# Water-cooled helium compressor for a laboratory cold head

**Who needs it, and why**
- Laboratories that cool detectors and magnets with a Gifford-McMahon cold head. It needs clean helium in a closed loop, and a drive for its motor.
- The unit stands under a bench in an occupied room, so its heat must leave with the building's water.

**Targets**
- Helium: at least 1.2 g/s, returning at 6 bar and supplied at 17 to 21 bar (all pressures gauge).
- Runs without a break; at least 8,760 hours between filter changes.
- Filter changed on site with hand tools, with no hot work and no loss of the system's charge.
- Bay: 550 wide, 700 deep, 500 mm high, fittings included, hoses and mains lead excluded.
- At most 90 kg, rolled by one person.
- Shipped upright and filled; survives 2.5 g jolts.
- Input at most 2.5 kW.

**What it connects to**
- Helium hoses: 1/2 inch self-sealing, 1-20 UNEF; their nuts reach 10 mm over our thread. Hoses and head are rated at 30 bar.
- Charging hose: 1/4 inch self-sealing, 5/8-18 UNF.
- Water: G1/2 male, 3 l/min at 10 to 25 °C, up to 6 bar; returned at 40 °C or less.
- Mains: single phase, 200 to 240 V, 50 or 60 Hz. First market: 230 V, 50 Hz, BS 1363 plug.
- Cold head motor: two phases, 24 V, 1.5 A each.

**Safety**
- Pressure vessels must hold 1.5 times the relief pressure without yielding.

**Business**
- 150 a year; build cost aim £5,000.
- We build cryogenic equipment in small batches. No dedicated tool may cost over £2,000, and we have one coded pressure welder.

## Design

## What the cold head asks of the pump

At 7 bar absolute and 300 K, helium weighs 7×10⁵ / (2077 × 300) = 1.12 kg/m³. The required 1.2 g/s is therefore 1.07 l/s, or 22.5 cm³ a turn at 2850 rpm before losses. I choose a 60 mm bore, a 49.92 mm roller and 35 mm height: π/4 × (60² − 49.92²) × 35 = 30.5 cm³. That sweeps 1.6 g/s; after leakage and heating I expect about 1.4 g/s.

Compressed dry from 7 to 20.5 bar absolute, the gas would reach 300 × 2.93^0.4 = 461 K, or 188 °C. Oil must go through the pump with the gas to carry the heat away, and must then be taken out again. Most of the machine follows from this.

## Choices that set the layout

| Question | Taken | Alternative | Why it loses |
|---|---|---|---|
| Pump | Rolling piston | Reciprocating piston, 26 cm³ | 2 l/min of oil is 0.7 cm³ a turn; 3% clearance is only 0.8 cm³, so any surge of oil strikes the head |
| Pump, for cost | Rolling piston | Scroll | Needs matched spirals; the rolling piston's working faces are round or flat and can be ground on ordinary machines |
| Placing | Capsule and vessels side by side | Vessels above the capsule | 302 + 239 = 541 mm, over the 500 mm bay before any wheels |
| Cooler | Finned plate stack | Tube coil in a water jacket | The oil fins' 0.17 m² would take about 5 m of 10.7 mm bore tube, and slow oil gives up its heat far worse in so wide a bore than in the fins' 0.8 mm gaps |
| Motor voltage | Autotransformer | Isolating transformer | (240 − 200)/240 × 200 V × 10.1 A = 337 VA, against 2 kVA |

## A sealed capsule with oil inside

Motor and pump share a welded steel shell at discharge pressure, so no shaft seal can leak helium. The roller runs 0.04 mm from the bore, and an oil film seals the gap. Both shell seats are ground in one holding, which keeps the 0.5 mm motor air gap even. The cylinder is 0.03 mm smaller than its seat and held by three pegs, because a shrunk-on shell would pinch the vane.

I set relief at 26 bar, under the hoses' 30. At 39 bar the shell's thinnest wall, 3.2 mm at the seats, sees 3.9 × 146 / (2 × 3.2) = 89 MPa from the pressure. The stator's shrink fit, 0.1 mm on 146, can put up to 206,000 × 0.1 / 146 = 141 MPa there on its own, so the capsule needs a proof test. The 3 mm vessel walls see 70 MPa. The shells are mild steel S235, except the separator's, which is 304.

The capsule stands on four rubber mounts. Beside each, a bolted sleeve stops the foot after 0.4 mm vertically or 0.5 mm sideways, so a jolt cannot swing the pipes far. The five pipes that rock with the capsule each have a loop.

## Getting the oil back out

Most oil drops into the sump. Pressure drives it through the cooler and a 1.0 mm jet: √(2 × 1.35×10⁶ / 1000) = 52 m/s, which at a discharge coefficient of 0.8 gives 2 l/min. This circuit needs no pump of its own.

Glass wool in a separator catches the mist, and charcoal holds the vapour. The separator drains through a 0.3 mm jet. Once dry, that jet bleeds about 0.1 g/s of helium; a 0.6 mm jet would bleed four times as much and take the flow below 1.2 g/s.

The cooler has three gas and three oil channels between seven of water. Oil fins stand at 1 mm pitch and the others at 3 mm, because oil carries most of the heat and conducts it worst.

## A filter that comes out cold

The adsorber has a self-sealing coupling on its inlet and another on its outlet. Its outlet is the supply coupling on the panel; its inlet meets a union on a flexible hose. With the cover off, undo both couplings, the jam nut and four screws, slide the vessel back and lift it. The inlet coupling is locked in a plate on the vessel, so spanner torque stays off its brazed elbow.

## Pressure limits and mains

A bypass valve opens at 15 bar difference, above the normal 13.5. A normally open solenoid levels the two sides at rest. The motor takes 200 V at 50 Hz or 240 V at 60 Hz, 4 V per hertz on either, by moving one wire; for 60 Hz the breaker's dial is also turned from 10.8 to 12 A, and the helium charge lowered from 14.5 to 13 bar. The 24 V supply gives 4.5 A against 3.6 A of load, of which the cold head takes 3 A.

## Materials and processes at 150 a year

The tooling limit rules out press dies, so sheet parts are laser cut and folded.

| Pieces | Material | Process | What it asks of the shape |
|---|---|---|---|
| Cabinet, brackets | Steel DC01 | Laser, fold; powder or zinc | Inside bend radius of one thickness |
| Dished ends | P355 | Spun, spigot turned | Round; the spigot centres the end and backs the weld |
| Vessel shells | S235; 304 for the separator | Sawn tube | Square ends, round seams for one welder |
| Cylinder, bearings, roller | Cast iron | Turned, ground; the cylinder also milled and wire cut, the roller hardened | Plain round and flat faces |
| Shaft; vane | 42CrMo4; tool steel O1 | Machined, hardened, ground | Reliefs on the shaft for the wheel |
| Stator, rotor core | M400-50A | Laser-cut sheets, stacked, welded, ground | One outline for every stator sheet; the rotor's slots move on from sheet to sheet |
| Cooler | 316 | Laser-cut plates, folded fins, vacuum brazed | Flat layers on two pins |
| Coupling bodies | Free-cutting steel | Turned, zinc plated | Hexagon or round bar |
| Manifolds, injection block | Brass C360 | Sawn, drilled | Straight holes |
| Pipes | Copper | Bent, torch brazed | One bend radius per tube size |

## Bought in

Castors, rubber mounts, glass terminal, safety valve, solenoid, gauge, transmitter, flexible hose, transformer, breaker, contactor, capacitors, 24 V supply, switches and standard fasteners.

## Order of assembly

1. Press nuts and studs into the base; fit castors and mounts.
2. Build the pump from graded parts and set the roller's gap by gauge. Shrink on the rotor, shrink the stator into the shell, peg in the pump and weld the capsule.
3. Pack and weld the vessels; bolt down capsule, buffer and separator.
4. Braze the pipes, then the cooler.
5. When cold, fit seals, valves, oil and adsorber.
6. Add electrics and panels; test, evacuate, charge, fit the cover, then run.

## Check against the brief

| Target | Verdict |
|---|---|
| 1.2 g/s | To be tested; about 1.4 expected |
| Supply 17 to 21 bar | To be tested; 19.5 expected on 50 Hz, 6 + (13 − 6) × 13.5/8.5 = 17.1 on 60 Hz, so near the limit that the 60 Hz charge must be settled by trial |
| Continuous running, 8,760 h between filters | To be tested; 10,000 h planned. The oil that passes the separator must be measured, to show that the charcoal lasts and the helium stays clean |
| Filter change on site | Met, if the new filter arrives filled to the charge pressure: self-sealing couplings, no brazing |
| Bay 550 × 700 × 500 | Met: 456 × 623 × 447 over screws, water ports and gland |
| 90 kg, rolled | To be tested; 72 kg estimated with oil; adding up the pieces gives nearer 81, so weigh the first. Castors carry 4 × 40 kg |
| 2.5 g jolts | To be tested; pipe stress estimated at up to 65 MPa at 3 g, with the deck taken as rigid. Copper softened by brazing yields near 60, so the loops must be recalculated with the deck's give, and lengthened if still over. Each castor would take 81 × 2.5/4 = 51 kg, over its 40, so the crate must carry the deck |
| Input 2.5 kW | To be tested; 2.0 kW on 50 Hz, about 2.2 on 60 Hz |
| 200 to 240 V, 50 or 60 Hz | To be tested; at 200 V, 60 Hz it draws 9.5 × 2.2/2.0 × 230/200 = 12.0 A, and the breaker, set to 12 A on 60 Hz, is sure to hold 1.05 × 12 = 12.6 A. The 50 Hz setting is sure to hold only 1.05 × 10.8 = 11.3 A, too little for 60 Hz below about 212 V but enough for the 10.9 A drawn at 200 V, 50 Hz. Whether 12.6 A covers the real draw, since the 2.2 kW is an estimate, and the breaker still guards the motor, when it need not trip below 1.2 × 12 = 14.4 A, has to be tested |
| Relief under 30 bar | Met for the opening pressure, 26 bar; that the valve passes the pump's full flow below 30 is to be tested |
| No yield at 39 bar | To be tested; the vessel walls see 70 MPa, but capsule, ends and openings need a proof test |
| Water at 6 bar | To be tested with the cooler |
| Water return 40 °C | To be tested; 25 + 2200/(0.05 × 4190) = 35.5 °C. The heat that cabinet and capsule give to the room is still to be measured |
| Hose, charging and water threads; plug | Met; 13 mm of free helium thread for a 10 mm nut |
| Cold head drive | To be tested; the 4.5 A supply covers its 3 A |
| £5,000 | Not costed; served by ground plain shapes, folded sheet and bought electrics |
| £2,000 a tool | Not costed; the spinning formers and a small rubber mould are the ones to watch |
| 150 a year, one coded welder | Not shown; the welding hours per machine must be worked out |

Weak spots I accept:
- The cabinet must stay upright, to keep the vane under oil.
- The welded capsule cannot be opened for repair.
- Setting the pump by gauge takes a skilled fitter.

Two I do not accept. First, the castors have no brakes, and some 81 kg could roll away on a slope. Before release the two under the control panel must be exchanged for braked ones of the same load rating, whose pedals need a trial for room under the skirt: further than 50 mm from the swivel's axis they must stay below its edge, 48 mm off the floor, both up and down. The model still has castors without brakes.

Second, the running sump holds an estimated 0.76 litres, and the vane needs 0.71 to stay covered. That is too close for an estimate: the level must be measured in a running pump, and the filler boss, which sets the fill, raised if it falls short.

design.py (build123d, millimetres) builds the pieces and their assembly, and ends with product, the parts list, where each made piece names the folder of its shop programs. Its other words: bodies: what moves as one, the first standing still; joins: how the copies of a body hold; joints: a tree, each at 0 in the pose drawn; stops: copies that meet at the end of a range; followers: pushed along until they touch; springs: their two ends; order: each copy with the way it comes from, and how far; show: about six seconds of the product at work; limbs: a latch, tab or flap that bends as part of its piece; yearly: how many are made in a year; spec: the ratings, loads, sizes and flows of such a product; drives: what moves each axis; tools: tool points with their payload; harnesses: wires and cables with their ends, holds and runs, cut to length; fills: oil, gas, sand, potting or vacuum in a vessel, not drawn; tolerances: datums, sizes and fits that matter, by piece. Part 1 of 7:

FILE: design.py
"""Water-cooled helium compressor, 2 kW, for a Gifford-McMahon cold head."""
import math
from types import SimpleNamespace

from build123d import *


RIGHT, LEFT, BACK, FRONT, UP, DOWN = (1, 0, 0), (-1, 0, 0), (0, 1, 0), (0, -1, 0), (0, 0, 1), (0, 0, -1)

# Ratings
VOLTS, HERTZ, WATTS, RPM = 230, 50, 2000, 2850
STATIC_BAR, SUPPLY_BAR, SAFETY_BAR, WATER_BAR = 14.5, 19.5, 26, 6  # in these vessels, that charge gives that supply with 6 bar return; on 60 Hz the charge is 13 bar
CONTROL_VOLTS, SUPPLY_AMPS = 24, 4.5
LOAD_AMPS = {"phase": 1.5, "valve": 0.33, "coil": 0.23, "loop": 0.02, "lamp": 0.02, "hour meter": 0.01}

# Stock and standard sizes
THIN, MEDIUM, THICK, PLATE = 1.52, 1.9, 3.04, 4.76  # sheet; every inside bend radius is one thickness
CLEAR = {3: 3.4, 4: 4.5, 5: 5.5, 6: 6.6, 8: 8.5}
WIDE_CLEAR = {4: 5.5, 5: 6.5, 6: 7.5}  # across bends and on weldments
CLINCH = {3: (4.2, 6.3, 1.5), 4: (5.4, 7.9, 2), 5: (6.4, 8.7, 2), 6: (8.7, 11, 4)}  # hole, body, height
G14, G38, G12 = (13.157, 1.337), (16.662, 1.337), (20.955, 1.814)  # ISO 228 G1/4, G3/8 and G1/2: diameter, pitch
UNEF, UNF = (25.4, 1.27), (15.875, 1.411)  # 1-20 UNEF and 5/8-18 UNF of the 1/2 and 1/4 inch self-sealing couplings
M3, M4, M5, M6, M8 = (3, 0.5), (4, 0.7), (5, 0.8), (6, 1), (8, 1.25)
G14_CORE, SEALING_RING, GAUGE_GASKET = 11.8, (18, 14), (9.5, 5.2)  # tap drill; copper rings of DIN 7603 and EN 837-1: outside, inside
COPPER_T, RING_RECESS = 1.5, 1  # the recess centres a copper ring on its port
STUD = SimpleNamespace(length=12, neck=14.7, core=15.081, ring=(21, 17))  # G3/8: its relief, tap drill and copper ring
PRESS, SHRINK = 0.04, 0.1  # interference of a press fit and of the stator
DRILL_POINT, JIG_DRILL_POINT = 140, 118  # angles of a carbide drill and of a twist drill
UNDERCUT, WIDE_UNDERCUT = 2, 2.65  # relief grooves; the wide one ends a pitch over 1
RUN_OUT, SOCKET_LEAD = 1.1, 0.3  # plain bore over the end of a male thread; chamfer at a close socket
SPIGOT_H = 3  # centres the end of a vessel in its shell, and backs the weld
GAS = SimpleNamespace(d=12.7, wall=1, bend=25.4, socket=12.8, lap=10, passage=10.5)  # copper tube for helium and water
OIL = SimpleNamespace(d=6.35, wall=0.8, bend=15, socket=6.4, lap=7, passage=4.5)  # for oil and small lines

# Cabinet
WIDTH, HEIGHT = 450, 399
DEPTH = 500
SKIRT_Z = 48  # lower edge of cover and panels
TOP_Z = SKIRT_Z + HEIGHT
FACE_Y = DEPTH / 2
INNER_Y = FACE_Y - THIN
SEAM = 2.5  # between cover and panels
PANEL_X, PANEL_TOP = WIDTH / 2 - THIN - SEAM, TOP_Z - THIN - SEAM
FLANGE = 22
RELIEF_Z, RELIEF = SKIRT_Z + 25, 1.6
PANEL_SCREW_XS, PANEL_SCREW_Z = (-180, -60, 60, 180), SKIRT_Z + 10
COVER_SCREW_Y, COVER_SCREW_ZS = FACE_Y - 12, (SKIRT_Z + 60, SKIRT_Z + 340)
SPACER_NUT_HOLE = 7

# Castors
WHEEL_D, WHEEL_W, TYRE = 50, 20, 3
CASTOR_H, CASTOR_PLATE, CASTOR_PITCH, CASTOR_T, CASTOR_TRAIL, CASTOR_HUB, CASTOR_RACE = 70, 60, 48, 2, 23, 25, 40
CASTOR_X, CASTOR_Y = 162, 193
CASTOR_POSES = [(-CASTOR_X, -CASTOR_Y, -45), (CASTOR_X, -CASTOR_Y, -28), (-CASTOR_X, CASTOR_Y, 118), (CASTOR_X, CASTOR_Y, 20)]  # x, y, the way it trails
DECK_Z = CASTOR_H + THICK

# Connection face
HELIUM_Z, RETURN_X, SUPPLY_X = SKIRT_Z + 316, 58.5, 151.5
WATER_Z, WATER_OUT_X, WATER_IN_X = SKIRT_Z + 49.5, 15, 70
WATER_NOSE, WATER_BORE, WATER_HEX, WATER_TAIL = 31, 14, 6, 14
WATER_NUT_AF, WATER_NUT_H, WATER_WASHER_D = 30, 7, 33
JAM_NUT_AF, JAM_NUT_H, LOCK_WASHER_D, WASHER_T = 30.2, 4, 40, 1.5
WASHER_TEETH, WASHER_NOTCH_R, WASHER_NOTCH = 14, 14, (8, 4)

# Control face: x, z
SWITCH_AT, GLAND_AT, FILL_AT, GAUGE_AT = (-175, SKIRT_Z + 130), (-175, SKIRT_Z + 50), (-63.5, SKIRT_Z + 133), (84, SKIRT_Z + 65)
SWITCH_PLATE, SWITCH_PITCH, SWITCH_BODY, SWITCH_DEEP, SWITCH_THROW = 48, 36, 43, 30, 45
GRIP_TOP, GRIP_TAIL = 10.5, -15.5
SWITCH_POLES, SWITCH_ENTRY = 20, 24.5
GLAND_THREAD, GLAND_AF, GLAND_SPIRAL, GLAND_PITCH, LEAD_D = 20, 24, 63, 9, 9
FILL_HOLE, FILL_NOSE, FILL_HEX, FILL_CAP_D, FILL_CAP_L, FILL_CAP_FLOOR = 22, 23, 11.5, 19.05, 19, 4
FILL_COLLAR_D, FILL_COLLAR_L = 22, 8.5
GAUGE_FLANGE, GAUGE_CIRCLE, GAUGE_CASE, GAUGE_DEEP, GAUGE_STEM = 85, 75, 62, 32, 11
GAUGE_BAR, GAUGE_SWEEP, GAUGE_SCREW_ANGLES = 40, 270, (90, 210, 330)
GAUGE_SPIGOT_D, GAUGE_SPIGOT_L = 5, 2  # EN 837-1 G1/4 B; it centres the gasket
NIPPLE = SimpleNamespace(d=8.8, collar=11.5, mouth=5.5, shoulder=-4.5, socket=-8)  # from the sealing face of the gauge's stem
POINTER_REST = GAUGE_SWEEP * STATIC_BAR / GAUGE_BAR
HOUR_METER_AT, HOUR_METER_CUT, HOUR_METER_PITCH, HOUR_METER_DEEP = (-165, 410), (37, 25), 52, 34
BUTTONS_AT, BUTTON_D, BUTTON_TRAVEL, BUTTON_THREAD_L, BUTTON_DEEP = [(-145, 370), (-185, 370)], 22, 3, 16, 30  # start, stop
HEAD_SOCKET_AT, HEAD_SOCKET_D, HEAD_SOCKET_DEEP, HEAD_INSERT_D = (-145, 325), 20, 12, 14
SERIAL_AT, SERIAL_CUT, SERIAL_PITCH, SERIAL_DEEP = (-185, 325), (18, 10), 25, THIN + 8  # D-sub 9
BUTTON_TAG_PITCH, HEAD_PIN_PITCH, SERIAL_PIN_PITCH = 8, 6, (2.77, 2.84)
TAG, SMALL_TAG, TAG_L, TAG_PAIR, CUP_L = (0.8, 6.3), (0.5, 2.8), 8, {"1": (-5, 0), "2": (5, 0)}, 4  # push-on tags of DIN 46244; solder cups

# Poppet valves, measured from the seat at z = 0 with the mouth toward +z
LARGE = SimpleNamespace(  # 1/2 inch couplings and check valve
    tube=GAS, af=28.575, mouth=14, chamber=18, bore=19, lift=5, thread=20, thread_l=18, tail_af=28.575, tail_hex=6, tail_d=17, socket=-34,
    nose=3, shoulder=16.2, neck=13, neck_end=8.5, length=13, cross=4.5, cross_z=5.7, hollow=9, hollow_end=3,
    pocket=14, pocket_end=10, spring_l=16, gasket=16.6)
BONDED = SimpleNamespace(root=12, floor=-1.5, top=-0.2, bead=14, crest=0.3, backing=1.5)  # the large poppet's seal: keyed under the nose, with a bead that the seat squeezes
SMALL = SimpleNamespace(  # fill coupling; a cone leads the poppet's ring from the seat's plane into the mouth, and stops its neck
    af=17.462, mouth=6, cone=9.4, bore=11, lift=3.5, thread=12, thread_l=8, tail_af=12.7, tail_hex=3, tail_d=10,
    ring=4.5, cord=1, ring_z=4, land=5.4, pin=4, nose=8, neck=8, neck_end=4, length=12, cross=2.2, cross_z=2.5, hollow=4, hollow_end=1,
    pocket=7, pocket_end=8, spring_l=24, gasket=8.4)
STOUT = SimpleNamespace(  # bypass valve: a cartridge whose cone is lapped to a land at its mouth, with no rubber in the stream
    af=22.225, mouth=6.5, land=0.3, chamber=9, bore=9, lift=3, thread=12, thread_l=11, tail_af=19.05, tail_hex=7,
    nose=1, shoulder=7.5, neck=5, neck_end=9, length=20, cross=2.2, cross_z=7, hollow=3, hollow_end=5,
    pocket=7, pocket_end=14, spring_l=24, collar=-20.5, tip=8, ring=9, ring_z=5, outlet=4, outlet_z=-3.5)
for _v in (LARGE, SMALL, STOUT):
    _v.stop = -_v.length - _v.lift  # the tail's face, which ends the lift
    _v.rear = _v.stop - _v.thread_l
    _v.spring_seat = -_v.pocket_end - _v.spring_l
STOUT.rim = (STOUT.mouth - STOUT.shoulder) / 2 + STOUT.land  # the wide end of its 90 degree cone
TAIL_END_PLAY = 0.5  # beyond a tail's tip: its hexagon alone stops it, and sets the squeeze of its ring
SEAL_CORD, SQUEEZE, GROOVE_W, SEAL_LEAD = 1.5, 0.8, 1.35, 30  # depth and width of a groove in cords; angle of a lead-in
COUPLING_NOSE, COUPLING_SHOULDER = LARGE.nose, 17
COUPLED_LIFT = LARGE.lift - 0.5  # short of the stops, so that the union's faces meet
GASKET_T, GASKET_GROOVE, GASKET_GROOVE_W = 2, 1.7, 1.75
SHIM_T, SHIMS = 0.3, 2  # under the bypass spring; each adds 0.7 bar
FILL_HEX_ZS = (SMALL.nose - FILL_NOSE - FILL_HEX, SMALL.nose - FILL_NOSE)
FILL_SHOULDER = FILL_HEX_ZS[0] - FILL_COLLAR_L
SMALL.rear = FILL_SHOULDER - STUD.length  # its body runs on to the end of its stud
CHECK_INLET = 8  # floor of the inlet socket

# Union: the female half on the adsorber's inlet, coupled, measured from the male half's face at z = 0
FEMALE = SimpleNamespace(head=23.8, rim=-2, neck=-15, shank=20, pocket=16.5, web=-31, thread_end=-32.5, end=-37, holes=6, hole=3.5, hole_r=4.9)
SLEEVE = SimpleNamespace(flange=23, length=12, ring=18, ring_z=-9.8, throat=10, lead=0.5)  # lead: it is tight on the gasket so far before the poppets meet
PROBE = SimpleNamespace(d=6, head_t=3, ring=10, cord=1, slot=(8, 1.191, 1.2))
SLEEVE_BORE, SLEEVE_MOUTH = SLEEVE.ring + 2 * SQUEEZE * SEAL_CORD, PROBE.ring + 2 * SQUEEZE * PROBE.cord
PROBE_RING_Z = COUPLED_LIFT - PROBE.head_t / 2
BARREL = SimpleNamespace(af=25.4, front=-30, plenum=14, floor=-40, socket=-42)
UNION_NUT_AF, UNION_LIP, UNION_NUT_BORE, UNION_NUT_CORE = 31.75, 3, 20.5, 24.1
UNION_REACH = 10  # of a female half's nut past the face; the panel couplings stand 13 out of their jam nuts

# Capsule, measured from the underside of its bottom cap
CAPSULE_XY = (0, 100)
MOUNT_D, MOUNT_H, MOUNT_PLATE, MOUNT_STUD, MOUNT_PITCH = 25, 20, 2, 18, 136
CAPSULE_FOOT, CAPSULE_FOOT_T = 168, PLATE
CAPSULE_Z = DECK_Z + MOUNT_H + CAPSULE_FOOT_T
# Beside each mount a through-bolt holds a sleeve between two flange nuts, centred on the foot by feeler: the foot runs clear of them, and meets them in a jolt
SNUBBER = SimpleNamespace(xs=(-84, 44), y=86, ear=22, sleeve=12.7, end_gap=0.4, side_gap=0.5, bolt=40)
SNUBBER_SLEEVE_L = CAPSULE_FOOT_T + 2 * SNUBBER.end_gap
BEARER = SimpleNamespace(y=24.5, w=56, h=20, length=428, pitch=390, bolt_y=CAPSULE_XY[1] - SNUBBER.y)  # a channel under the deck, which carries the front mounts and snubbers out to the skirts
SHELL_D, SHELL_WALL, SHELL_BORE, SHELL_L = 152.4, PLATE, 146, 238
CAP = SimpleNamespace(d=SHELL_D, t=6.35, flat=72, knuckle=20, h=32, spigot=SHELL_BORE - 0.1)
CAPSULE_H = SHELL_L + 2 * CAP.h
CROWN_D, CROWN_T, CROWN_BEVEL = 76.2, 16, 4.5  # the plate in the top cap that carries its openings; the bevel takes the weld
DISCHARGE_X, TERMINAL_X, TERMINAL_D, TERMINAL_RECESS, CAPSULE_EARTH = 23, -14, 30, 36, (6, -27)
TERMINAL_H, TERMINAL_PLUG_H, TERMINAL_LEAD_D, TERMINAL_LEAD_Z, TERMINAL_LEAD_OUT = 4, 24, 12, 14, 28
FENCE = SimpleNamespace(d=41.275, wall=4, h=31, ledge=TERMINAL_PLUG_H + 0.5, slot=TERMINAL_LEAD_D + 0.7)
CIRCLIP = SimpleNamespace(bore=35, t=1.5, groove=37, slot=1.6, z=FENCE.ledge + 1.6, width=3.4, lug=5.4, hole=2.5, gap=6.8)  # DIN 472
LUG_XY, LUG_W, LUG_EYE, LUG_EYE_Z = (4, 27), 26, 13, 14
TERMINAL_PIN_R, TERMINAL_PIN_D, BEAD_D, TERMINAL_ANGLES = 7.75, 3.2, 9, {"Common": 90, "Run": 210, "Start": 330}
BEAD_ZS = (-2.5, 8.5)  # creepage for the 360 V that stand between Run and Start on 60 Hz
SUMP_Z, SUMP_BOSS_D, SUMP_BOSS_IN, SUMP_BOSS_OUT = 42, 12.7, 70, 90
SUMP_TUBE = SimpleNamespace(knee=58, slope=38, leg=32)  # it dips under the running oil level, but not as deep as the shaft
FILLER = SimpleNamespace(z=118, angle=-18, d=22.225, h=13, spigot=19, foot=-3.5)  # the sump is filled to the lower edge of its bore
OIL_LITRES, WETTING_LITRES, OIL_PLUG_L = 0.9, 0.1, 12  # sump and separator; with cooler and wool full, oil still covers vane and cylinder
PUMP_BORE, PUMP_H, THROW, PLAY = 60, 35, 5, 0.04
PUMP_Z = 54
PUMP_MID, PUMP_TOP = PUMP_Z + PUMP_H / 2, PUMP_Z + PUMP_H
JOURNAL_PLAY, ROLLER_GAP = 0.02, 0.04  # across the diameter; between roller and bore
ROLLER_D = PUMP_BORE - 2 * (THROW + ROLLER_GAP)
JOURNAL, ECCENTRIC, ROTOR_SEAT, SHAFT_FOOT, ECCENTRIC_TOP = 22, 36, 20, 18, PUMP_TOP - 0.3
BEARING_D, BEARING_T, HUB_D, MAIN_BEARING_H, LOWER_BEARING_H = 100, 12, 34, 54, 28
OILWAY, OILWAY_END, OIL_VENT, OIL_FEED, GROOVE_BALL, GROOVE_DEEP = 10, PUMP_TOP + 10, 8, 3, 4.763, 1
THRUST_GROOVE_Z = PUMP_Z + GROOVE_DEEP - GROOVE_BALL / 2  # here the lower groove turns outward across the thrust face
OIL_GROOVES = [  # lower journal, eccentric, main journal: distance from the axis, height of the feed hole, ends of the groove; each runs out at both ends of its bearing
    ((JOURNAL - JOURNAL_PLAY) / 2, PUMP_Z - 9, (PUMP_Z - LOWER_BEARING_H - 2, THRUST_GROOVE_Z)),
    ((ECCENTRIC - JOURNAL_PLAY) / 2 + THROW, PUMP_Z + 8, (THRUST_GROOVE_Z, ECCENTRIC_TOP + 1)),
    ((JOURNAL - JOURNAL_PLAY) / 2, PUMP_TOP + 8, (PUMP_TOP + 3, PUMP_TOP + MAIN_BEARING_H + 1))]
PICKUP_D, PICKUP_L, PICKUP_HOLE, PADDLE_T, PADDLE_L = 12, 7, 4.5, 1.6, 12
BOLT_R, BOLT_ANGLES = 42, (50, 140, 230, 320)  # the bearings float on their screws until the roller's gap is set
CYLINDER_D = SHELL_BORE - 0.03  # a shell that gripped the cylinder would pinch the vane
PEG = SimpleNamespace(d=8, over=0.02, length=14, head=12.7, head_h=3, hole=8.5, floor=61, angles=(-30, 135, 225))  # hold the cylinder; the angles from the vane
WINDOW_R, WINDOW_W, WINDOW_ANGLES, WINDOW_ARC = 60, 14, (90, 180, 270), 56
VANE_T, VANE_L, VANE_NOSE_R, VANE_RELIEF_R, VANE_RELIEF_D, VANE_SPRING_D = 5, 26, 4, 60, 8, 15
VANE_NOSE = ROLLER_D / 2 - THROW
SPRING_POCKET_D, SPRING_POCKET_FLOOR = VANE_SPRING_D + 0.5, VANE_NOSE + VANE_L - 2
VANE_SPRING_END = math.sqrt(SHELL_BORE ** 2 - VANE_SPRING_D ** 2) / 2
SUCTION_ANGLE, SUCTION_D, SUCTION_BORE, SUCTION_SEAT, SUCTION_SOCKET, SUCTION_FROM = 25, 15.875, 12, 15, 16, 55  # the angle from the vane
VANE_ANGLE = -90 - SUCTION_ANGLE  # the suction port looks to the front
SHELL_HOLES = [  # height, angle, diameter
    (PUMP_MID, -90, SUCTION_SOCKET), (SUMP_Z, -90, SUMP_BOSS_D + 0.1), (FILLER.z, FILLER.angle, FILLER.spigot), *[(PUMP_MID, VANE_ANGLE + a, PEG.hole) for a in PEG.angles]]
PORT_XY, PORT_D = (27, -10), 8
REED_T, REED_W, REED_HEAD, REED_ROOT, REED_END, REED_SCREW_YS = 0.3, 10, 12, 17, 35, (22, 30)  # lengths from the port
REED_LIFT, REED_STOP_T = 4, 4  # degrees, thickness
REED_SKEW = -17  # keeps its screw holes outside the bore
MUFFLER = SimpleNamespace(  # h: clear height over the main bearing's flange
    bore=BEARING_D - 2, t=2.28, h=10, corner=4.6, seat=7, outlet=HUB_D + 4, screw_r=38, screw_angles=(65, 185, 305))

# Motor in the capsule: two poles, 1.6 kW, with a run capacitor
MOTOR_VOLTS = {50: 200, 60: 240}  # its tap on the transformer, by hertz: the same flux on either mains
RATED_TORQUE, PULL_OUT_TORQUE = 5.5, 8.8  # N m at 50 Hz; it pulls out higher at 60 Hz
STATOR_Z, STACK, LAMINATION, STATOR_BORE, STATOR_FLATS, AIR_GAP = 147, 86, 0.5, 73, 137, 0.5
STATOR_TOP, STATOR_D, ROTOR_D = STATOR_Z + STACK, SHELL_BORE + SHRINK, STATOR_BORE - 2 * AIR_GAP
SLOTS, SLOT_MOUTH, SLOT_ENDS = 24, 2.4, ((41, 3.4), (51, 4.7))  # each round end: distance from the axis, radius
SLOT_ANGLES = [360 * (k + 0.5) / SLOTS for k in range(SLOTS)]
SLOT_FLARE = math.degrees(math.asin((SLOT_ENDS[1][1] - SLOT_ENDS[0][1]) / (SLOT_ENDS[1][0] - SLOT_ENDS[0][0])))
FILM_T, LINER_CUFF, LINER_GAP, END_TURNS, PHASE_R = 0.25, 3, 0.4, (5, 26), 46.5  # the end turns lie between these heights beyond the core
PHASE_ZS = (END_TURNS[0] - 1, END_TURNS[1] + 1)
MAIN_WINDING = SimpleNamespace(axis=0, slots=16, radii=(PHASE_R + FILM_T, 66), turns=33, wire=1.06, strands=2, amps=8.4)
START_WINDING = SimpleNamespace(axis=90, slots=8, radii=(38, PHASE_R), turns=59, wire=1.12, strands=1, amps=4.7)  # on 60 Hz; 3 A on 50 Hz
PROTECTOR_AT, PROTECTOR_SIZE, PROTECTOR_PINS = (57, 50), (10, 22, 6), {"1": -2.5, "2": 2.5}  # radius and angle on the upper end turns
ROTOR_BARS, ROTOR_BAR_D, ROTOR_BAR_HOLE, ROTOR_BAR_R, ROTOR_SLIT = 20, 6.35, 6.5, 31.3, 1
ROTOR_SKEW = 360 / SLOTS  # one stator slot over the stack, so that it starts from every position
ROTOR_BAR_LEAN = math.degrees(math.atan(2 * ROTOR_BAR_R * math.tan(math.radians(ROTOR_SKEW / 2)) / STACK))
END_RING_D, END_RING_BORE, END_RING_T = ROTOR_D - 0.5, 39, 11
ROTOR_BAR_L = STACK + 2 * END_RING_T - 1
RING_SLOT_YS = [z * math.tan(math.radians(ROTOR_BAR_LEAN)) for z in (STACK / 2, STACK / 2 + END_RING_T)]  # where a bar enters and leaves its end ring
RIVET_R, RIVET_ANGLES, RIVET_D, RIVET_HOLE, RIVET_HEAD = 24.5, (-45, 45, 135, 225), 4, 4.2, (7, 2.4)
WEIGHT_RADII, WEIGHT_ARC, WEIGHT_PLATES = (19, 35.5), 150, (6, 2)  # below and above; together they balance eccentric and roller
SLINGER_D, SLINGER_T, SLINGER_Z, SPACER_D = 66, 1.21, WEIGHT_PLATES[1] * THICK, 9.525
SLINGER_GRIP = round(STACK + 2 * END_RING_T + SLINGER_Z + SLINGER_T, 2)  # rivets through the whole rotor, which bear the heat of shrinking it on
BALANCE_GRIP = round(SLINGER_GRIP + WEIGHT_PLATES[0] * THICK, 2)
SHAFT_TOP, SHAFT_RELIEF_W, SHAFT_RELIEF_R = STATOR_TOP, 5, 1.5
SHAFT_RELIEFS = [(JOURNAL, PUMP_Z - SHAFT_RELIEF_W), (JOURNAL, ECCENTRIC_TOP), (ROTOR_SEAT, STATOR_Z)]  # diameter beside it, lower edge

SPRINGS = {  # outside, wire, active coils, free and fitted length
    "Vane spring": (VANE_SPRING_D, 1.4, 6.5, 38, VANE_SPRING_END - VANE_NOSE - VANE_L),  # keeps the vane on the roller in the unloaded start
    "Coupling spring": (LARGE.pocket - 0.5, 1.4, 4, 23, LARGE.spring_l),  # keeps the poppet shut while the gas side is evacuated
    "Union spring": (LARGE.pocket - 0.5, 1.4, 4, 23, LARGE.spring_l - COUPLED_LIFT),  # the same spring in the coupled male half
    "Sleeve spring": (FEMALE.pocket - 0.5, 1.8, 5, 34, -SLEEVE.length - FEMALE.web),  # 64 N with the sleeve out
    "Check spring": (LARGE.pocket - 0.5, 0.8, 5, 22, LARGE.spring_l),  # opens at 0.13 bar
    "Bypass spring": (STOUT.pocket - 0.2, 1.2, 13, 30.3, STOUT.spring_l - SHIMS * SHIM_T),  # opens at 15 bar
    "Fill spring": (SMALL.pocket - 0.4, 0.8, 11, 30, SMALL.spring_l),
}

# Adsorber and buffer vessel, measured from the deck
ADSORBER_XY, BUFFER_XY = (SUPPLY_X, -150), (-74, -165)
VESSEL_D, VESSEL_WALL, VESSEL_L = 114.3, 3, 180
VESSEL_BORE = VESSEL_D - 2 * VESSEL_WALL
END = SimpleNamespace(d=VESSEL_D, t=PLATE, flat=52, knuckle=16, h=28, spigot=VESSEL_BORE - 0.6)
VESSEL_TOP = THICK + VESSEL_L + 2 * END.h
VESSEL_FOOT, VESSEL_PITCH = 120, 100
BOSS_Y, BOSS_D, BOSS_H, BOSS_SPIGOT, BOSS_DOWN, BOSS_LAP = 16, 19.05, 14, 16, 10, 8
PORT_Z = DECK_Z + VESSEL_TOP + BOSS_H - GAS.lap  # floor of the sockets on all three vessels
HEAD_HOLES = [((0, s * BOSS_Y), BOSS_SPIGOT) for s in (-1, 1)]
DIP_FOOT = 13
PAD_T, SCREEN_ZS = 10, (36, 204)
UPPER_PAD_Z = SCREEN_ZS[1] - PAD_T  # in the buffer, this pad alone keeps the cold head's dust from the pump
SADDLE = SimpleNamespace(w=54, zs=(180, 268), pitch=(20, 30), screw_z=242, plate_z=217)  # a channel on the adsorber's shell, whose plate carries the inlet coupling

# Oil separator, measured from the deck
SEPARATOR_XY = (SUPPLY_X, 146)
FLOOR_T = 10
HEAD_TOP = VESSEL_TOP + BOSS_H
OUTLET_XY, FEED_XY, SAFETY_XY, DRAIN_XY = (36, 0), (0, 36), (0, -36), (-37, -26)
HEAD_PORTS = [((0, 0), GAS, True), (OUTLET_XY, GAS, False), (FEED_XY, GAS, False), (DRAIN_XY, OIL, True)]  # place, tube, whether a tube hangs below
HANG_Z, NECK_SEAT = 2, 13.097
ELEMENT_Z, ELEMENT_L, DISC_D, FELT_T = 56, 160, 81, 3
ELEMENT_TOP = ELEMENT_L + SQUEEZE * FELT_T
CORE_D, CAGE_D, JACKET_D, PERFORATED_T, PERFORATION, PERFORATION_PITCH = 25.4, 44, 57, 0.76, 5, 12
PERFORATION_ROWS, CORE_HOLES, CAGE_HOLES, JACKET_HOLES = 12, 6, 10, 12
MESH_T, OUTER_WOOL_D = 1.5, 64
BAR_D, BAR_R, BAR_ANGLES, BAR_FOOT, BAR_STUD = 5, 36.5, (0, 120, 240), 3, 9
INLET_FOOT, DRAIN_FOOT = 90, 19

# Heat exchanger: a brazed stack of plates, frames and fins, with gas and oil against the water
COOLER_X, COOLER_Y, COOLER_Z = (WATER_OUT_X + WATER_IN_X) / 2, -135, SKIRT_Z + 148.5  # middle of the face toward the panel
COOLER_W, COOLER_L, COOLER_R, PARTING_T = 76, 206, 16, 0.76
CHANNELS = [*3 * ("water", "gas", "water", "oil"), "water"]
CHANNEL_ZS = [THICK + k * (THICK + PARTING_T) for k in range(len(CHANNELS))]
COOLER_T = CHANNEL_ZS[-1] + 2 * THICK
COOLER_PORT_X, COOLER_PORT_Z, COOLER_NECK, NECK_SPIGOT, NECK_D, STUD_HOLE = 23, 86, 6, 13, 17.462, 8.5
COOLER_PORTS = {medium: [(x, s * COOLER_PORT_Z) for s in (-1, 1)] for medium, x in (("water", 0), ("gas", -COOLER_PORT_X), ("oil", COOLER_PORT_X))}  # lower, upper
FIN = SimpleNamespace(t=0.2, pitch=3, oil_pitch=1, strip=13, strips=10)  # the oil carries most of the heat and conducts it worst, so its fins stand closest
FIN_W, FIN_L = 60, FIN.strips * FIN.strip
CHANNEL_W, HEADER_W, HEADER_L = 61, 7, 58
STACK_PIN_D, STACK_PIN_L, STACK_PINS_XY = 3, 55, [(s * COOLER_PORT_X / 2, s * (COOLER_L / 2 - 6)) for s in (-1, 1)]
BRACKET_PITCH, BRACKET_H, BRACKET_WEB, BRACKET_FLANGE = 90, 120, 16, 26

# Oil injection, manifolds and small valves
BLOCK_Y, BLOCK_W, BLOCK_TOP, BLOCK_LAP = -10, 25.4, 25, 6
BLOCK_Z, BLOCK_WELL = CAPSULE_Z + PUMP_MID, -6
BLOCK_PORTS = [(BACK, 10, SUCTION_SOCKET), (LEFT, 3, OIL.socket), (RIGHT, 3, OIL.socket)]  # way, passage, socket
RESTRICTOR_X, RESTRICTOR_Z, RESTRICTOR_D, RESTRICTOR_BORE, RESTRICTOR_L, RESTRICTOR_INLET = 42, 205, 15.875, 11, 34, 37
RESTRICTOR_NECK, ORIFICE_D, ORIFICE_T, ORIFICE_Z, STRAINER_L = 11, 8, 4, 1.5, 23
INJECTION_JET, DRAIN_JET, JET_L, JET_MOUTH = 1, 0.3, 1.5, 3  # gas that passes the drain jet is lost output
MANIFOLD_Y, MANIFOLD_W, MANIFOLD_FOOT, MANIFOLD_TOP = 218, 31.75, 147, 276
LOW_X, HIGH_X, SERVICE_Z = FILL_AT[0], GAUGE_AT[0], FILL_AT[1]
MANIFOLD_SCREW_ZS, BYPASS_Z, TRANSMITTER_Z, SOLENOID_Z = (153, 164), 208, 255, 244
LOW_REACH = 38.1 - MANIFOLD_W / 2  # the low manifold is a wider bar, which reaches so far toward the other
LOW_PORTS = [  # fill coupling, transmitter, bypass valve: height, side, thread, tap drill, its depth, copper ring
    (SERVICE_Z, BACK, G38, STUD.core, 18, STUD.ring), (TRANSMITTER_Z, LEFT, G14, G14_CORE, 18, SEALING_RING), (BYPASS_Z, LEFT, G38, STUD.core, 21.5, STUD.ring)]
CAVITY = SimpleNamespace(d=STOUT.ring + 2 * SQUEEZE * SEAL_CORD, mouth=12.6, start=LOW_PORTS[2][4], depth=29)  # beyond the gallery: the bypass valve's tip seals here
GALLERY_END, PORT_THREAD_L, MANIFOLD_SCREW_L = SERVICE_Z - 7, 13, 40
MANIFOLD_GAP = HIGH_X - LOW_X - MANIFOLD_W / 2 - LOW_REACH
VALVE_X, VALVE_SPAN = LOW_X + LOW_REACH + MANIFOLD_GAP / 2, 40
VALVE_TUBE_L, BYPASS_TUBE_L = (MANIFOLD_GAP - VALVE_SPAN) / 2 + OIL.lap, MANIFOLD_GAP + 2 * OIL.lap
VALVE_FOOT_XS, VALVE_FOOT_END, VALVE_ARM_ZS = (-60, 20), 40, (132, 173)
TEE_ARM = 8
STREET_ELBOW = SimpleNamespace(rise=28, reach=17, bend=14)  # to the end of its spigot and the floor of its socket
FITTING_D = GAS.d + 2.6
HOSE = SimpleNamespace(d=15.7, bore=10.2, ferrule=18, ferrule_l=18, fixed_z=175, bow_z=150)  # it hangs in a U between the loop pipe and the union
CLIP = SimpleNamespace(w=12, t=0.5, liner=1.5, screw=15.5, end=21.5, z=200)  # rubber-lined P-clip, and its height on the stay
CLIP_R, STAY_HEAD, STAY_W, STAY_FOOT, STAY_PITCH = GAS.d / 2 + CLIP.liner + CLIP.t, (75, 22), 54, 46, 30
COIL_SIZE, COIL_ZS, COIL_TAG_Z, TRANSMITTER_L, THERMOSTAT_TOP = (36, 32), (13, 51), 42, 52, GAS.d / 2 + 12

# Electrical tray, whose parts face -x: y, z
TRAY_X, TRAY_FROM, TRAY_STEP, TRAY_TO, TRAY_WALL = -100, -95, (190, 300), 245, 110
TRAY_TOP, TRAY_SCREW_X, TRAY_SCREW_YS = PANEL_TOP - THIN, TRAY_X - 12, (-75, 60, 175)
BOARD_AT, BOARD_SIZE, BOARD_R, BOARD_T, BOARD_PITCH, STANDOFF_L = (120, 378), (160, 100), 2, 1.6, (74, 88), 10
BOARD_SOCKETS = {  # the net of each pin
    "J1": ("+24V_IN", "GND"),  # power supply
    "J2": (*5 * ["+24V_AUX"], "START", "STOP_OK", "START_LAMP", "STOP_LAMP", "HOURS"),  # buttons and hour meter
    "J3": ("A1", "B1", "A2", "B2"),  # cold head
    "J4": ("STOP_OK", "HOT_OK", "HOT_OK", "COOL_OK"),  # thermostats
    "J5": ("COOL_OK", "COIL"),  # contactor
    "J6": ("RS232_TX", "RS232_RX", "GND"),
    "J7": ("+24V_AUX", "LOOP", "GND"),  # pressure transmitter and its screen
    "J8": ("+24V_AUX", "VALVE"),  # equalising valve
}
SUPPLY_AT, SUPPLY_SIZE, SUPPLY_PITCH = (-40, 368), (97, 129, 30), (77, 105)
SUPPLY_SCREW_IN = 2  # a screw that goes deeper can touch live parts
SUPPLY_POLES, POLE_PITCH, POLE_YS, POLE_ZS = ("L", "N", "PE", "minus 2", "minus", "plus", "plus 2"), 9.5, (2 - SUPPLY_SIZE[1] / 2, 17 - SUPPLY_SIZE[1] / 2), (6, 20)
RAIL_AT, RAIL_L, RAIL_PITCH, RAIL_H = (138, 190), 128, 84, 7.5
RAIL_ROW = {"first stop": 8, "contactor": 45, "breaker": 45, "fuse": 8.2, "neutral": 10.4, "last stop": 8}  # widths, toward +y
RAIL_CASES = {  # height, depth of the shoulders, height of the nose, depth, poles
    "first stop": (44, 20, 26, 34, 0), "contactor": (85, 73.5, 51, 102.5, 3), "neutral": (48, 37, 30, 47.5, 2), "fuse": (72, 36, 50, 56, 1), "breaker": (89, 49.5, 45, 72, 3)}
TRIP_AMPS = {50: 10.8, 60: 12}  # the breaker's setting, by hertz; it holds 1.05 and trips by 1.2 times this
STOP_SCREW_Y, STOP_SCREW_L, ENTRY_DOWN, COIL_ENTRY_XS = 7, 20, 11, {"A1": -17, "A2": -9}
RELAY_AT, RELAY_PITCH, RELAY_W, RELAY_H, RELAY_TAGS = (105, 296), 56, 44, 42, (13, 24)
GROMMETS_AT, GROMMET_HOLE = [(226, 318), (24, 390)], 16  # valve coil, thermostats
BUSH_AT, BUSH_BORE = (30, 305), 8.5  # motor loom
CAPACITOR_XS, CAPACITOR_Z, CAPACITOR_D, CAPACITOR_L = (-130, -182), 240, 45, 94  # run, start
CAPACITOR_TAGS = (16, 8)
TRANSFORMER_XY, TRANSFORMER_CORE, TRANSFORMER_PITCH = (-171, -22), (52, 135, 112.5), (64, 110)
TRANSFORMER_LIMB, TRANSFORMER_Z, BOBBIN_T = TRANSFORMER_CORE[1] / 6, 2 + TRANSFORMER_CORE[2] / 2, 1.5  # EI 135: outer limbs and windows are each a sixth of its width
TAP_PITCH, TAP_Y, TAP_Z = 8, 45, TRANSFORMER_CORE[2] + 9
TAPS = ("N", "control", "200", "200 spare", "220", "230", "240", "240 spare")  # control: 230 V through the cut-out in the winding
EARTH_STUDS_XY, RING_T = [(-200, 130), (-165, 60), (-145, 80), (-200, -190), (-112, 205)], 0.8  # mains lead, capsule, power supply, both panels
PANEL_EARTH_AT, TRAY_EARTH_AT, COVER_TAG_XY = (-140, 130), (-60, 392), (-150, -200)
TIE_YS, TIE_ZS, TIE_BRIDGE, TIE_BASE_AT, TIE_BASE_H = (66, 42), (125, 205), 6, (112, 258), 3.6
INTERLOCK_Y, INTERLOCK_D, INTERLOCK_DEEP, INTERLOCK_SPARE, INTERLOCK_TAGS = 214, 10, 24, 2, {"1": (0, -2.5), "2": (0, 2.5)}  # spare: travel left under the cover
PLUNGER_D, PLUNGER_L = 5, 14

PLUG_AT, PLUG_PINS, PLUG_ACROSS = (-14.5, -125, TOP_Z + 32.4), (0.58, 0.7, -0.42), (0, 0.6, 1)
PLUG_W, PLUG_L, PLUG_T = 50, 48, 22


# ---------------------------------------------------------------- places

def facing(at, way):
    """A place whose z points along way, with its y upward if way is level."""
    return Plane(at, RIGHT if way in (UP, DOWN) else Vector(UP).cross(Vector(way)), way).location


def polar(r, angle):
    return r * math.cos(math.radians(angle)), r * math.sin(math.radians(angle))


def corners(x, y):
    return [(i * x / 2, j * y / 2) for i in (-1, 1) for j in (-1, 1)]


def point(place, x=0, y=0, z=0):
    return tuple((place * Pos(x, y, z)).position)


def heading(place, way=UP):
    return tuple((place * Pos(way)).position - place.position)


def on_control(at):
    return facing((at[0], FACE_Y, at[1]), BACK)


def on_tray(at):
    return facing((TRAY_X, *at), LEFT)


def on_rail(name):
    names, widths = list(RAIL_ROW), list(RAIL_ROW.values())
    along = sum(widths[:names.index(name)]) + RAIL_ROW[name] / 2 - sum(widths) / 2
    return on_tray((RAIL_AT[0] + along, RAIL_AT[1])) * Pos(0, 0, 2)


def behind(place, t):
    """The same spot on the far side of a sheet, looking the other way."""
    return place * Pos(0, 0, -t) * Rot(180, 0, 0)


def on_bearer(place):
    return abs(place.position.Y - BEARER.y) < BEARER.w / 2


def under_deck(place):
    return behind(place, 2 * THICK if on_bearer(place) else THICK)


CASTORS = [Pos(x, y, CASTOR_H) for x, y, _ in CASTOR_POSES]
FORKS = [Pos(x, y, CASTOR_H) * Rot(0, 0, angle) for x, y, angle in CASTOR_POSES]
WHEELS = [p * Pos(CASTOR_TRAIL, 0, WHEEL_D / 2 - CASTOR_H) * Rot(-90, 0, 0) for p in FORKS]
CASTOR_STUDS = [facing(point(p, x, y, THICK), DOWN) for p in CASTORS for x, y in corners(CASTOR_PITCH, CASTOR_PITCH)]
PANEL_SCREWS = [facing((x, way[1] * FACE_Y, PANEL_SCREW_Z), way) for way in (FRONT, BACK) for x in PANEL_SCREW_XS]
SPACER_NUTS = [facing((way[0] * PANEL_X, end * COVER_SCREW_Y, z), way) for end in (-1, 1) for way in (LEFT, RIGHT) for z in COVER_SCREW_ZS]
BRACKET_SCREWS = [facing((x, -FACE_Y, COOLER_Z + s * BRACKET_PITCH / 2), FRONT) for x in (WATER_OUT_X, WATER_IN_X) for s in (-1, 1)]
BRACKETS = [Pos(WATER_OUT_X, 0, COOLER_Z), Pos(WATER_IN_X, 0, COOLER_Z) * Rot(0, 180, 0)]
WATER_PORTS = [facing((x, -INNER_Y, WATER_Z), FRONT) for x in (WATER_OUT_X, WATER_IN_X)]
HELIUM_PORTS = [facing((x, -FACE_Y, HELIUM_Z), FRONT) for x in (RETURN_X, SUPPLY_X)]
COOLER = facing((COOLER_X, COOLER_Y, COOLER_Z), BACK)
COOLER_STUDS = corners(WATER_IN_X - WATER_OUT_X, BRACKET_PITCH)
LAYERS = [COOLER * Pos(0, 0, z) * Rot(0, 0, 180 * (medium == "oil")) for medium, z in zip(CHANNELS, CHANNEL_ZS)]  # turned round, a gas frame takes the oil
NECKS = {medium: [behind(COOLER * Pos(*xy), 0) if medium == "water" else COOLER * Pos(*xy, COOLER_T) for xy in ports] for medium, ports in COOLER_PORTS.items()}

CAPSULE = Pos(*CAPSULE_XY, CAPSULE_Z)
CAPSULE_TOP = CAPSULE * Pos(0, 0, CAPSULE_H)
TERMINAL = CAPSULE_TOP * Pos(TERMINAL_X, 0)
OIL_FILLER = CAPSULE * facing((*polar(SHELL_D / 2, FILLER.angle), FILLER.z), (*polar(1, FILLER.angle), 0))
OIL_PLUG = OIL_FILLER * Pos(0, 0, FILLER.h + COPPER_T)
TERMINAL_PINS = {net: TERMINAL * Pos(*polar(TERMINAL_PIN_R, a)) for net, a in TERMINAL_ANGLES.items()}
PUMP = CAPSULE * Rot(0, 0, VANE_ANGLE)  # its x lies along the vane
PEGS = [PUMP * facing((*polar(SHELL_D / 2, a), PUMP_MID), (*polar(1, a), 0)) for a in PEG.angles]
VALVE_DECK, REED_SEAT = PUMP * Pos(0, 0, PUMP_TOP + BEARING_T), Pos(*PORT_XY) * Rot(0, 0, REED_SKEW)
REED = VALVE_DECK * REED_SEAT
MUFFLER_SCREWS_XY = [polar(MUFFLER.screw_r, a) for a in MUFFLER.screw_angles]
VALVE_DECK_SCREWS_XY = MUFFLER_SCREWS_XY + [point(REED_SEAT, y=y)[:2] for y in REED_SCREW_YS]
STATOR = PUMP * Pos(0, 0, STATOR_Z)
CORE_ENDS = [behind(STATOR, 0), STATOR * Pos(0, 0, STACK) * Rot(0, 0, 180)]  # each looks away from the core, with its x toward its balance weight
RING_FACES = [place * Pos(0, 0, END_RING_T) for place in CORE_ENDS]
RIVETS = [Pos(*polar(RIVET_R, a)) for a in RIVET_ANGLES]
ROTOR_SLOTS = [Rot(0, 0, 360 * k / ROTOR_BARS) * Pos(ROTOR_BAR_R, 0, STACK / 2) * Rot(-ROTOR_BAR_LEAN, 0, 0) for k in range(ROTOR_BARS)]  # the middle of each, in the core
WINDING_TOP = CAPSULE * Pos(0, 0, STATOR_TOP + END_TURNS[1])
PROTECTOR = WINDING_TOP * Rot(0, 0, PROTECTOR_AT[1]) * Pos(PROTECTOR_AT[0], 0)
MOUNTS = [Pos(*CAPSULE_XY, DECK_Z) * Pos(x, y) for x, y in corners(MOUNT_PITCH, MOUNT_PITCH)]
SNUBBERS_XY = [(s * x, s * SNUBBER.y) for s in (-1, 1) for x in SNUBBER.xs]
SNUBBERS = [Pos(*CAPSULE_XY, DECK_Z) * Pos(x, y) for x, y in SNUBBERS_XY]
SNUBBER_SLEEVES = [place * Pos(0, 0, MOUNT_H - SNUBBER.end_gap) for place in SNUBBERS]
BEARER_STUDS = [Pos(s * BEARER.pitch / 2, BEARER.bolt_y, DECK_Z) for s in (-1, 1)]
ADSORBER, BUFFER, SEPARATOR = (Pos(*xy, DECK_Z) for xy in (ADSORBER_XY, BUFFER_XY, SEPARATOR_XY))
VESSELS = [ADSORBER, BUFFER]
ELEMENT = SEPARATOR * Pos(0, 0, ELEMENT_Z)
HEAD_NECKS = [SEPARATOR * Pos(*xy, HEAD_TOP) for xy, _, _ in HEAD_PORTS]  # they keep the brazing torch off the head
SEPARATOR_EARS = [(s * VESSEL_PITCH / 2, s * VESSEL_PITCH / 2) for s in (-1, 1)]
VESSEL_SCREWS = [p * Pos(x, y) for p in VESSELS for x, y in corners(VESSEL_PITCH, VESSEL_PITCH)] + [SEPARATOR * Pos(x, y) for x, y in SEPARATOR_EARS]

SEAT_Y = -INNER_Y - COUPLING_SHOULDER
COUPLINGS = [facing((RETURN_X, SEAT_Y, HELIUM_Z), FRONT), facing((SUPPLY_X, SEAT_Y, HELIUM_Z), FRONT), facing((SUPPLY_X, 2 * ADSORBER_XY[1] - SEAT_Y, HELIUM_Z), BACK)]  # return, supply, adsorber inlet
UNION = behind(COUPLINGS[2], -COUPLING_NOSE)
INLET_PLATE = COUPLINGS[2] * Pos(0, 0, -COUPLING_SHOULDER)
SADDLE_REACH, INLET_Z = INLET_PLATE.position.Y - ADSORBER_XY[1], HELIUM_Z - DECK_Z
SADDLE_HOLES = [(x, y + SADDLE.screw_z - INLET_Z) for x, y in corners(*SADDLE.pitch)]  # from the coupling's axis
SADDLE_SCREWS = [INLET_PLATE * Pos(x, y, THICK) for x, y in SADDLE_HOLES]
BULKHEADS = [*HELIUM_PORTS, INLET_PLATE * Pos(0, 0, THICK)]
RETURN_Y = BUFFER_XY[1] - BOSS_Y
CHECK = facing(((RETURN_X + BUFFER_XY[0] - CHECK_INLET - LARGE.socket) / 2, RETURN_Y, HELIUM_Z), RIGHT)
LARGE_TAILS = [*COUPLINGS, CHECK]
LARGE_POPPETS = [*COUPLINGS[:2], COUPLINGS[2] * Pos(0, 0, -COUPLED_LIFT), CHECK]  # the coupled one stands open
STUD_SEAT = MANIFOLD_W / 2 - RING_RECESS + COPPER_T  # from the gallery to the face of a port's copper ring
BYPASS = facing((LOW_X - STUD_SEAT - STOUT.collar, MANIFOLD_Y, BYPASS_Z), RIGHT)
FILL = facing((LOW_X, MANIFOLD_Y + STUD_SEAT - FILL_SHOULDER, SERVICE_Z), BACK)
SOLENOID, COIL_TAGS = Pos(VALVE_X, MANIFOLD_Y, SOLENOID_Z), facing((-COIL_SIZE[0] / 2, 0, COIL_TAG_Z), LEFT)
TRANSMITTER = facing((LOW_X - STUD_SEAT, MANIFOLD_Y, TRANSMITTER_Z), LEFT)

SAFETY_VALVE = SEPARATOR * Pos(*SAFETY_XY, HEAD_TOP + COPPER_T)
VALVE_TUBES = [facing((VALVE_X + way[0] * VALVE_SPAN / 2, MANIFOLD_Y, SOLENOID_Z), way) for way in (LEFT, RIGHT)]
MANIFOLD_SCREWS = [facing((x, MANIFOLD_Y + MANIFOLD_W / 2, z), BACK) for x in (LOW_X, HIGH_X) for z in MANIFOLD_SCREW_ZS]
BLOCK = Pos(CAPSULE_XY[0], BLOCK_Y, BLOCK_Z)
RESTRICTORS = [Pos(s * RESTRICTOR_X, BLOCK_Y, RESTRICTOR_Z) for s in (-1, 1)]  # cooled oil, separator drain
GAS_RISER_Y, COOL_RISER_X, LINK_RISER_X = -28, 110, 200  # the two long risers, which the stay holds
STAY_X, STAY_Y = (COOL_RISER_X + LINK_RISER_X) / 2, GAS_RISER_Y + CLIP_R
CLIPS = [facing((x, STAY_Y, CLIP.z), FRONT) * Rot(0, 0, turn) for x, turn in ((COOL_RISER_X, 0), (LINK_RISER_X, 180))]
CLIP_SCREWS = [place * Pos(CLIP.screw, 0) for place in CLIPS]
VALVE_FEET, TRAY_FEET, STAY_FEET = ([facing((x, y, CASTOR_H), DOWN) for x, y in feet] for feet in (
    [(x, MANIFOLD_Y + 3) for x in VALVE_FOOT_XS], [(TRAY_SCREW_X, y) for y in TRAY_SCREW_YS], [(STAY_X + s * STAY_PITCH / 2, BEARER.bolt_y) for s in (-1, 1)]))
UNDER_SCREWS = VALVE_FEET + TRAY_FEET + STAY_FEET

SWITCH, GLAND, GAUGE, HOUR_METER, HEAD_SOCKET, SERIAL = map(on_control, (SWITCH_AT, GLAND_AT, GAUGE_AT, HOUR_METER_AT, HEAD_SOCKET_AT, SERIAL_AT))
BUTTONS = [on_control(at) for at in BUTTONS_AT]
GAUGE_UNION = GAUGE * Pos(0, 0, -GAUGE_DEEP - GAUGE_STEM)  # at the stem's sealing face
INSTRUMENT_SCREWS = [GAUGE * Pos(*polar(GAUGE_CIRCLE / 2, a)) for a in GAUGE_SCREW_ANGLES] + [HOUR_METER * Pos(s * HOUR_METER_PITCH / 2, 0) for s in (-1, 1)]
JACK_POSTS = [SERIAL * Pos(s * SERIAL_PITCH / 2, 0) for s in (-1, 1)]
BUTTON_TAGS = dict(zip(("common", "contact", "anode", "cathode"), corners(BUTTON_TAG_PITCH, BUTTON_TAG_PITCH)))
HEAD_PINS = dict(zip("1234", corners(HEAD_PIN_PITCH, HEAD_PIN_PITCH)))
SERIAL_PINS = dict(zip("123456789", [((k - (n - 1) / 2) * -SERIAL_PIN_PITCH[0], row * SERIAL_PIN_PITCH[1] / 2) for n, row in ((5, 1), (4, -1)) for k in range(n)]))
TRAY_TOP_SCREW, INTERLOCK = Pos(TRAY_SCREW_X, COVER_SCREW_Y - 2, PANEL_TOP), Pos(TRAY_SCREW_X - 1, INTERLOCK_Y, TRAY_TOP)
BOARD, SUPPLY, RAIL, RELAY = map(on_tray, (BOARD_AT, SUPPLY_AT, RAIL_AT, RELAY_AT))
BOARD_HOLES = [(i * BOARD_PITCH[0], j * BOARD_PITCH[1] / 2) for i in (-1, 0, 1) for j in (-1, 1)]
STANDOFFS = [BOARD * Pos(x, y, -MEDIUM) for x, y in BOARD_HOLES]
SUPPLY_SCREWS = [behind(SUPPLY * Pos(x, y), MEDIUM) for x, y in corners(*SUPPLY_PITCH)]
TRAY_PART_SCREWS = [RAIL * Pos(s * RAIL_PITCH / 2, 0) for s in (-1, 1)] + [RELAY * Pos(s * RELAY_PITCH / 2, 0) for s in (-1, 1)]
TIE_BASES = [SUPPLY * Pos(-35, -40, SUPPLY_SIZE[2]) * Rot(0, 0, 90), RELAY * facing((-RELAY_W / 2, 0, RELAY_H - 8), LEFT), on_tray(TIE_BASE_AT) * Rot(0, 0, -90)]
END_STOPS = [on_rail("first stop"), on_rail("last stop")]
GROMMETS, BUSH = [on_tray(at) for at in GROMMETS_AT], on_tray(BUSH_AT)
CAPACITORS = [facing((x, TRAY_FROM + MEDIUM, CAPACITOR_Z), BACK) for x in CAPACITOR_XS]
TRANSFORMER = Pos(*TRANSFORMER_XY, DECK_Z)
TRANSFORMER_SCREWS = [TRANSFORMER * Pos(x, y) for x, y in corners(*TRANSFORMER_PITCH)]
EARTH_STUDS = [Pos(x, y, DECK_Z) for x, y in EARTH_STUDS_XY]
TRAY_EARTH, COVER_TAG = behind(on_tray(TRAY_EARTH_AT), MEDIUM), facing((*COVER_TAG_XY, TOP_Z - THIN), DOWN)
PANEL_EARTHS = [facing((PANEL_EARTH_AT[0], -way[1] * INNER_Y, PANEL_EARTH_AT[1]), way) for way in (BACK, FRONT)]
EARTH_POINTS = {  # the face under each ring terminal
    **{f"Earth stud-{k}": place for k, place in enumerate([*EARTH_STUDS, TRAY_EARTH], 1)},
    **{f"Panel earth stud-{k}": place * Pos(0, 0, 1) for k, place in enumerate(PANEL_EARTHS, 1)},
    "Capsule earth stud-1": CAPSULE_TOP * Pos(*CAPSULE_EARTH, 1)}
PLUG = Plane(PLUG_AT, PLUG_ACROSS, PLUG_PINS).location

# Pipes: the corners of each centre line, from the floor of one socket to that of the next
# Each of the five that rock with the capsule has a loop: 5 MPa in running, under 65 with the foot against its snubbers
OIL_RISER_Y, LOOP_XY, LOOP_Z = -47, (95, 45), 150
SUCTION_LEGS, SUCTION_LOOP_Z = ((BUFFER_XY[0], -20), (-28, -76)), 190
DRAIN_LEGS, DRAIN_LOOP_Z = ((124, 80), (124, 10)), 180
HOT_OIL_RISER, COOL_OIL_RISER = (-50, -28), (-80, 8)
COOL_GAS_Z, LOW_FEED_Z, HIGH_FEED_Z, LINK_Z, COOL_OIL_Z = 415, 420, 380, 400, 275  # heights of the level runs
ELBOW_REACH, ELBOW_RISE = ADSORBER_XY[1] - BOSS_Y - SEAT_Y + LARGE.socket, HELIUM_Z - PORT_Z
ELBOWS = [Pos(x, y + s * BOSS_Y, PORT_Z) * Rot(0, 0, 90 - 90 * s) for (x, y), s in ((ADSORBER_XY, -1), (ADSORBER_XY, 1), (BUFFER_XY, 1))]
TEE = Pos(BUFFER_XY[0], BUFFER_XY[1] + BOSS_Y + ELBOW_REACH + TEE_ARM, HELIUM_Z)
GAS_X, OIL_X, HOT_Z, COLD_Z = COOLER_X + COOLER_PORT_X, COOLER_X - COOLER_PORT_X, COOLER_Z + COOLER_PORT_Z, COOLER_Z - COOLER_PORT_Z
HOT_SIDE_Y, WATER_SIDE_Y, BULKHEAD_Y = COOLER_Y + COOLER_T + COOLER_NECK, COOLER_Y - COOLER_NECK, -INNER_Y + WATER_TAIL - GAS.lap
WATER_MID_Y = (WATER_SIDE_Y + BULKHEAD_Y) / 2
UNION_ELBOW = facing(point(UNION, z=BARREL.socket), BACK) * Rot(0, 0, 180)
HOSE_ENDS = [(LINK_RISER_X, GAS_RISER_Y, HOSE.fixed_z), point(UNION_ELBOW, 0, ELBOW_REACH, ELBOW_RISE)]
HOSE_SPAN = Vector(HOSE_ENDS[1][:2]) - Vector(HOSE_ENDS[0][:2])
SUMP_KNEE, SUMP_RISE = Vector(point(CAPSULE, 0, -SUMP_TUBE.knee, SUMP_Z)), Vector(0, *polar(1, 180 - SUMP_TUBE.slope))
DISCHARGE_PORT = point(CAPSULE_TOP, DISCHARGE_X, 0, BOSS_H - GAS.lap)
DISCHARGE_ELBOW = Plane(DISCHARGE_PORT, Vector(LOOP_XY) - Vector(DISCHARGE_PORT[:2]), UP).location


def over(start, z, end):
    """Up from one socket, across at height z, and down to the other point."""
    return [start, (*start[:2], z), (*end[:2], z), end]


def separator_port(xy):
    return point(SEPARATOR, *xy, HEAD_TOP + COOLER_NECK)
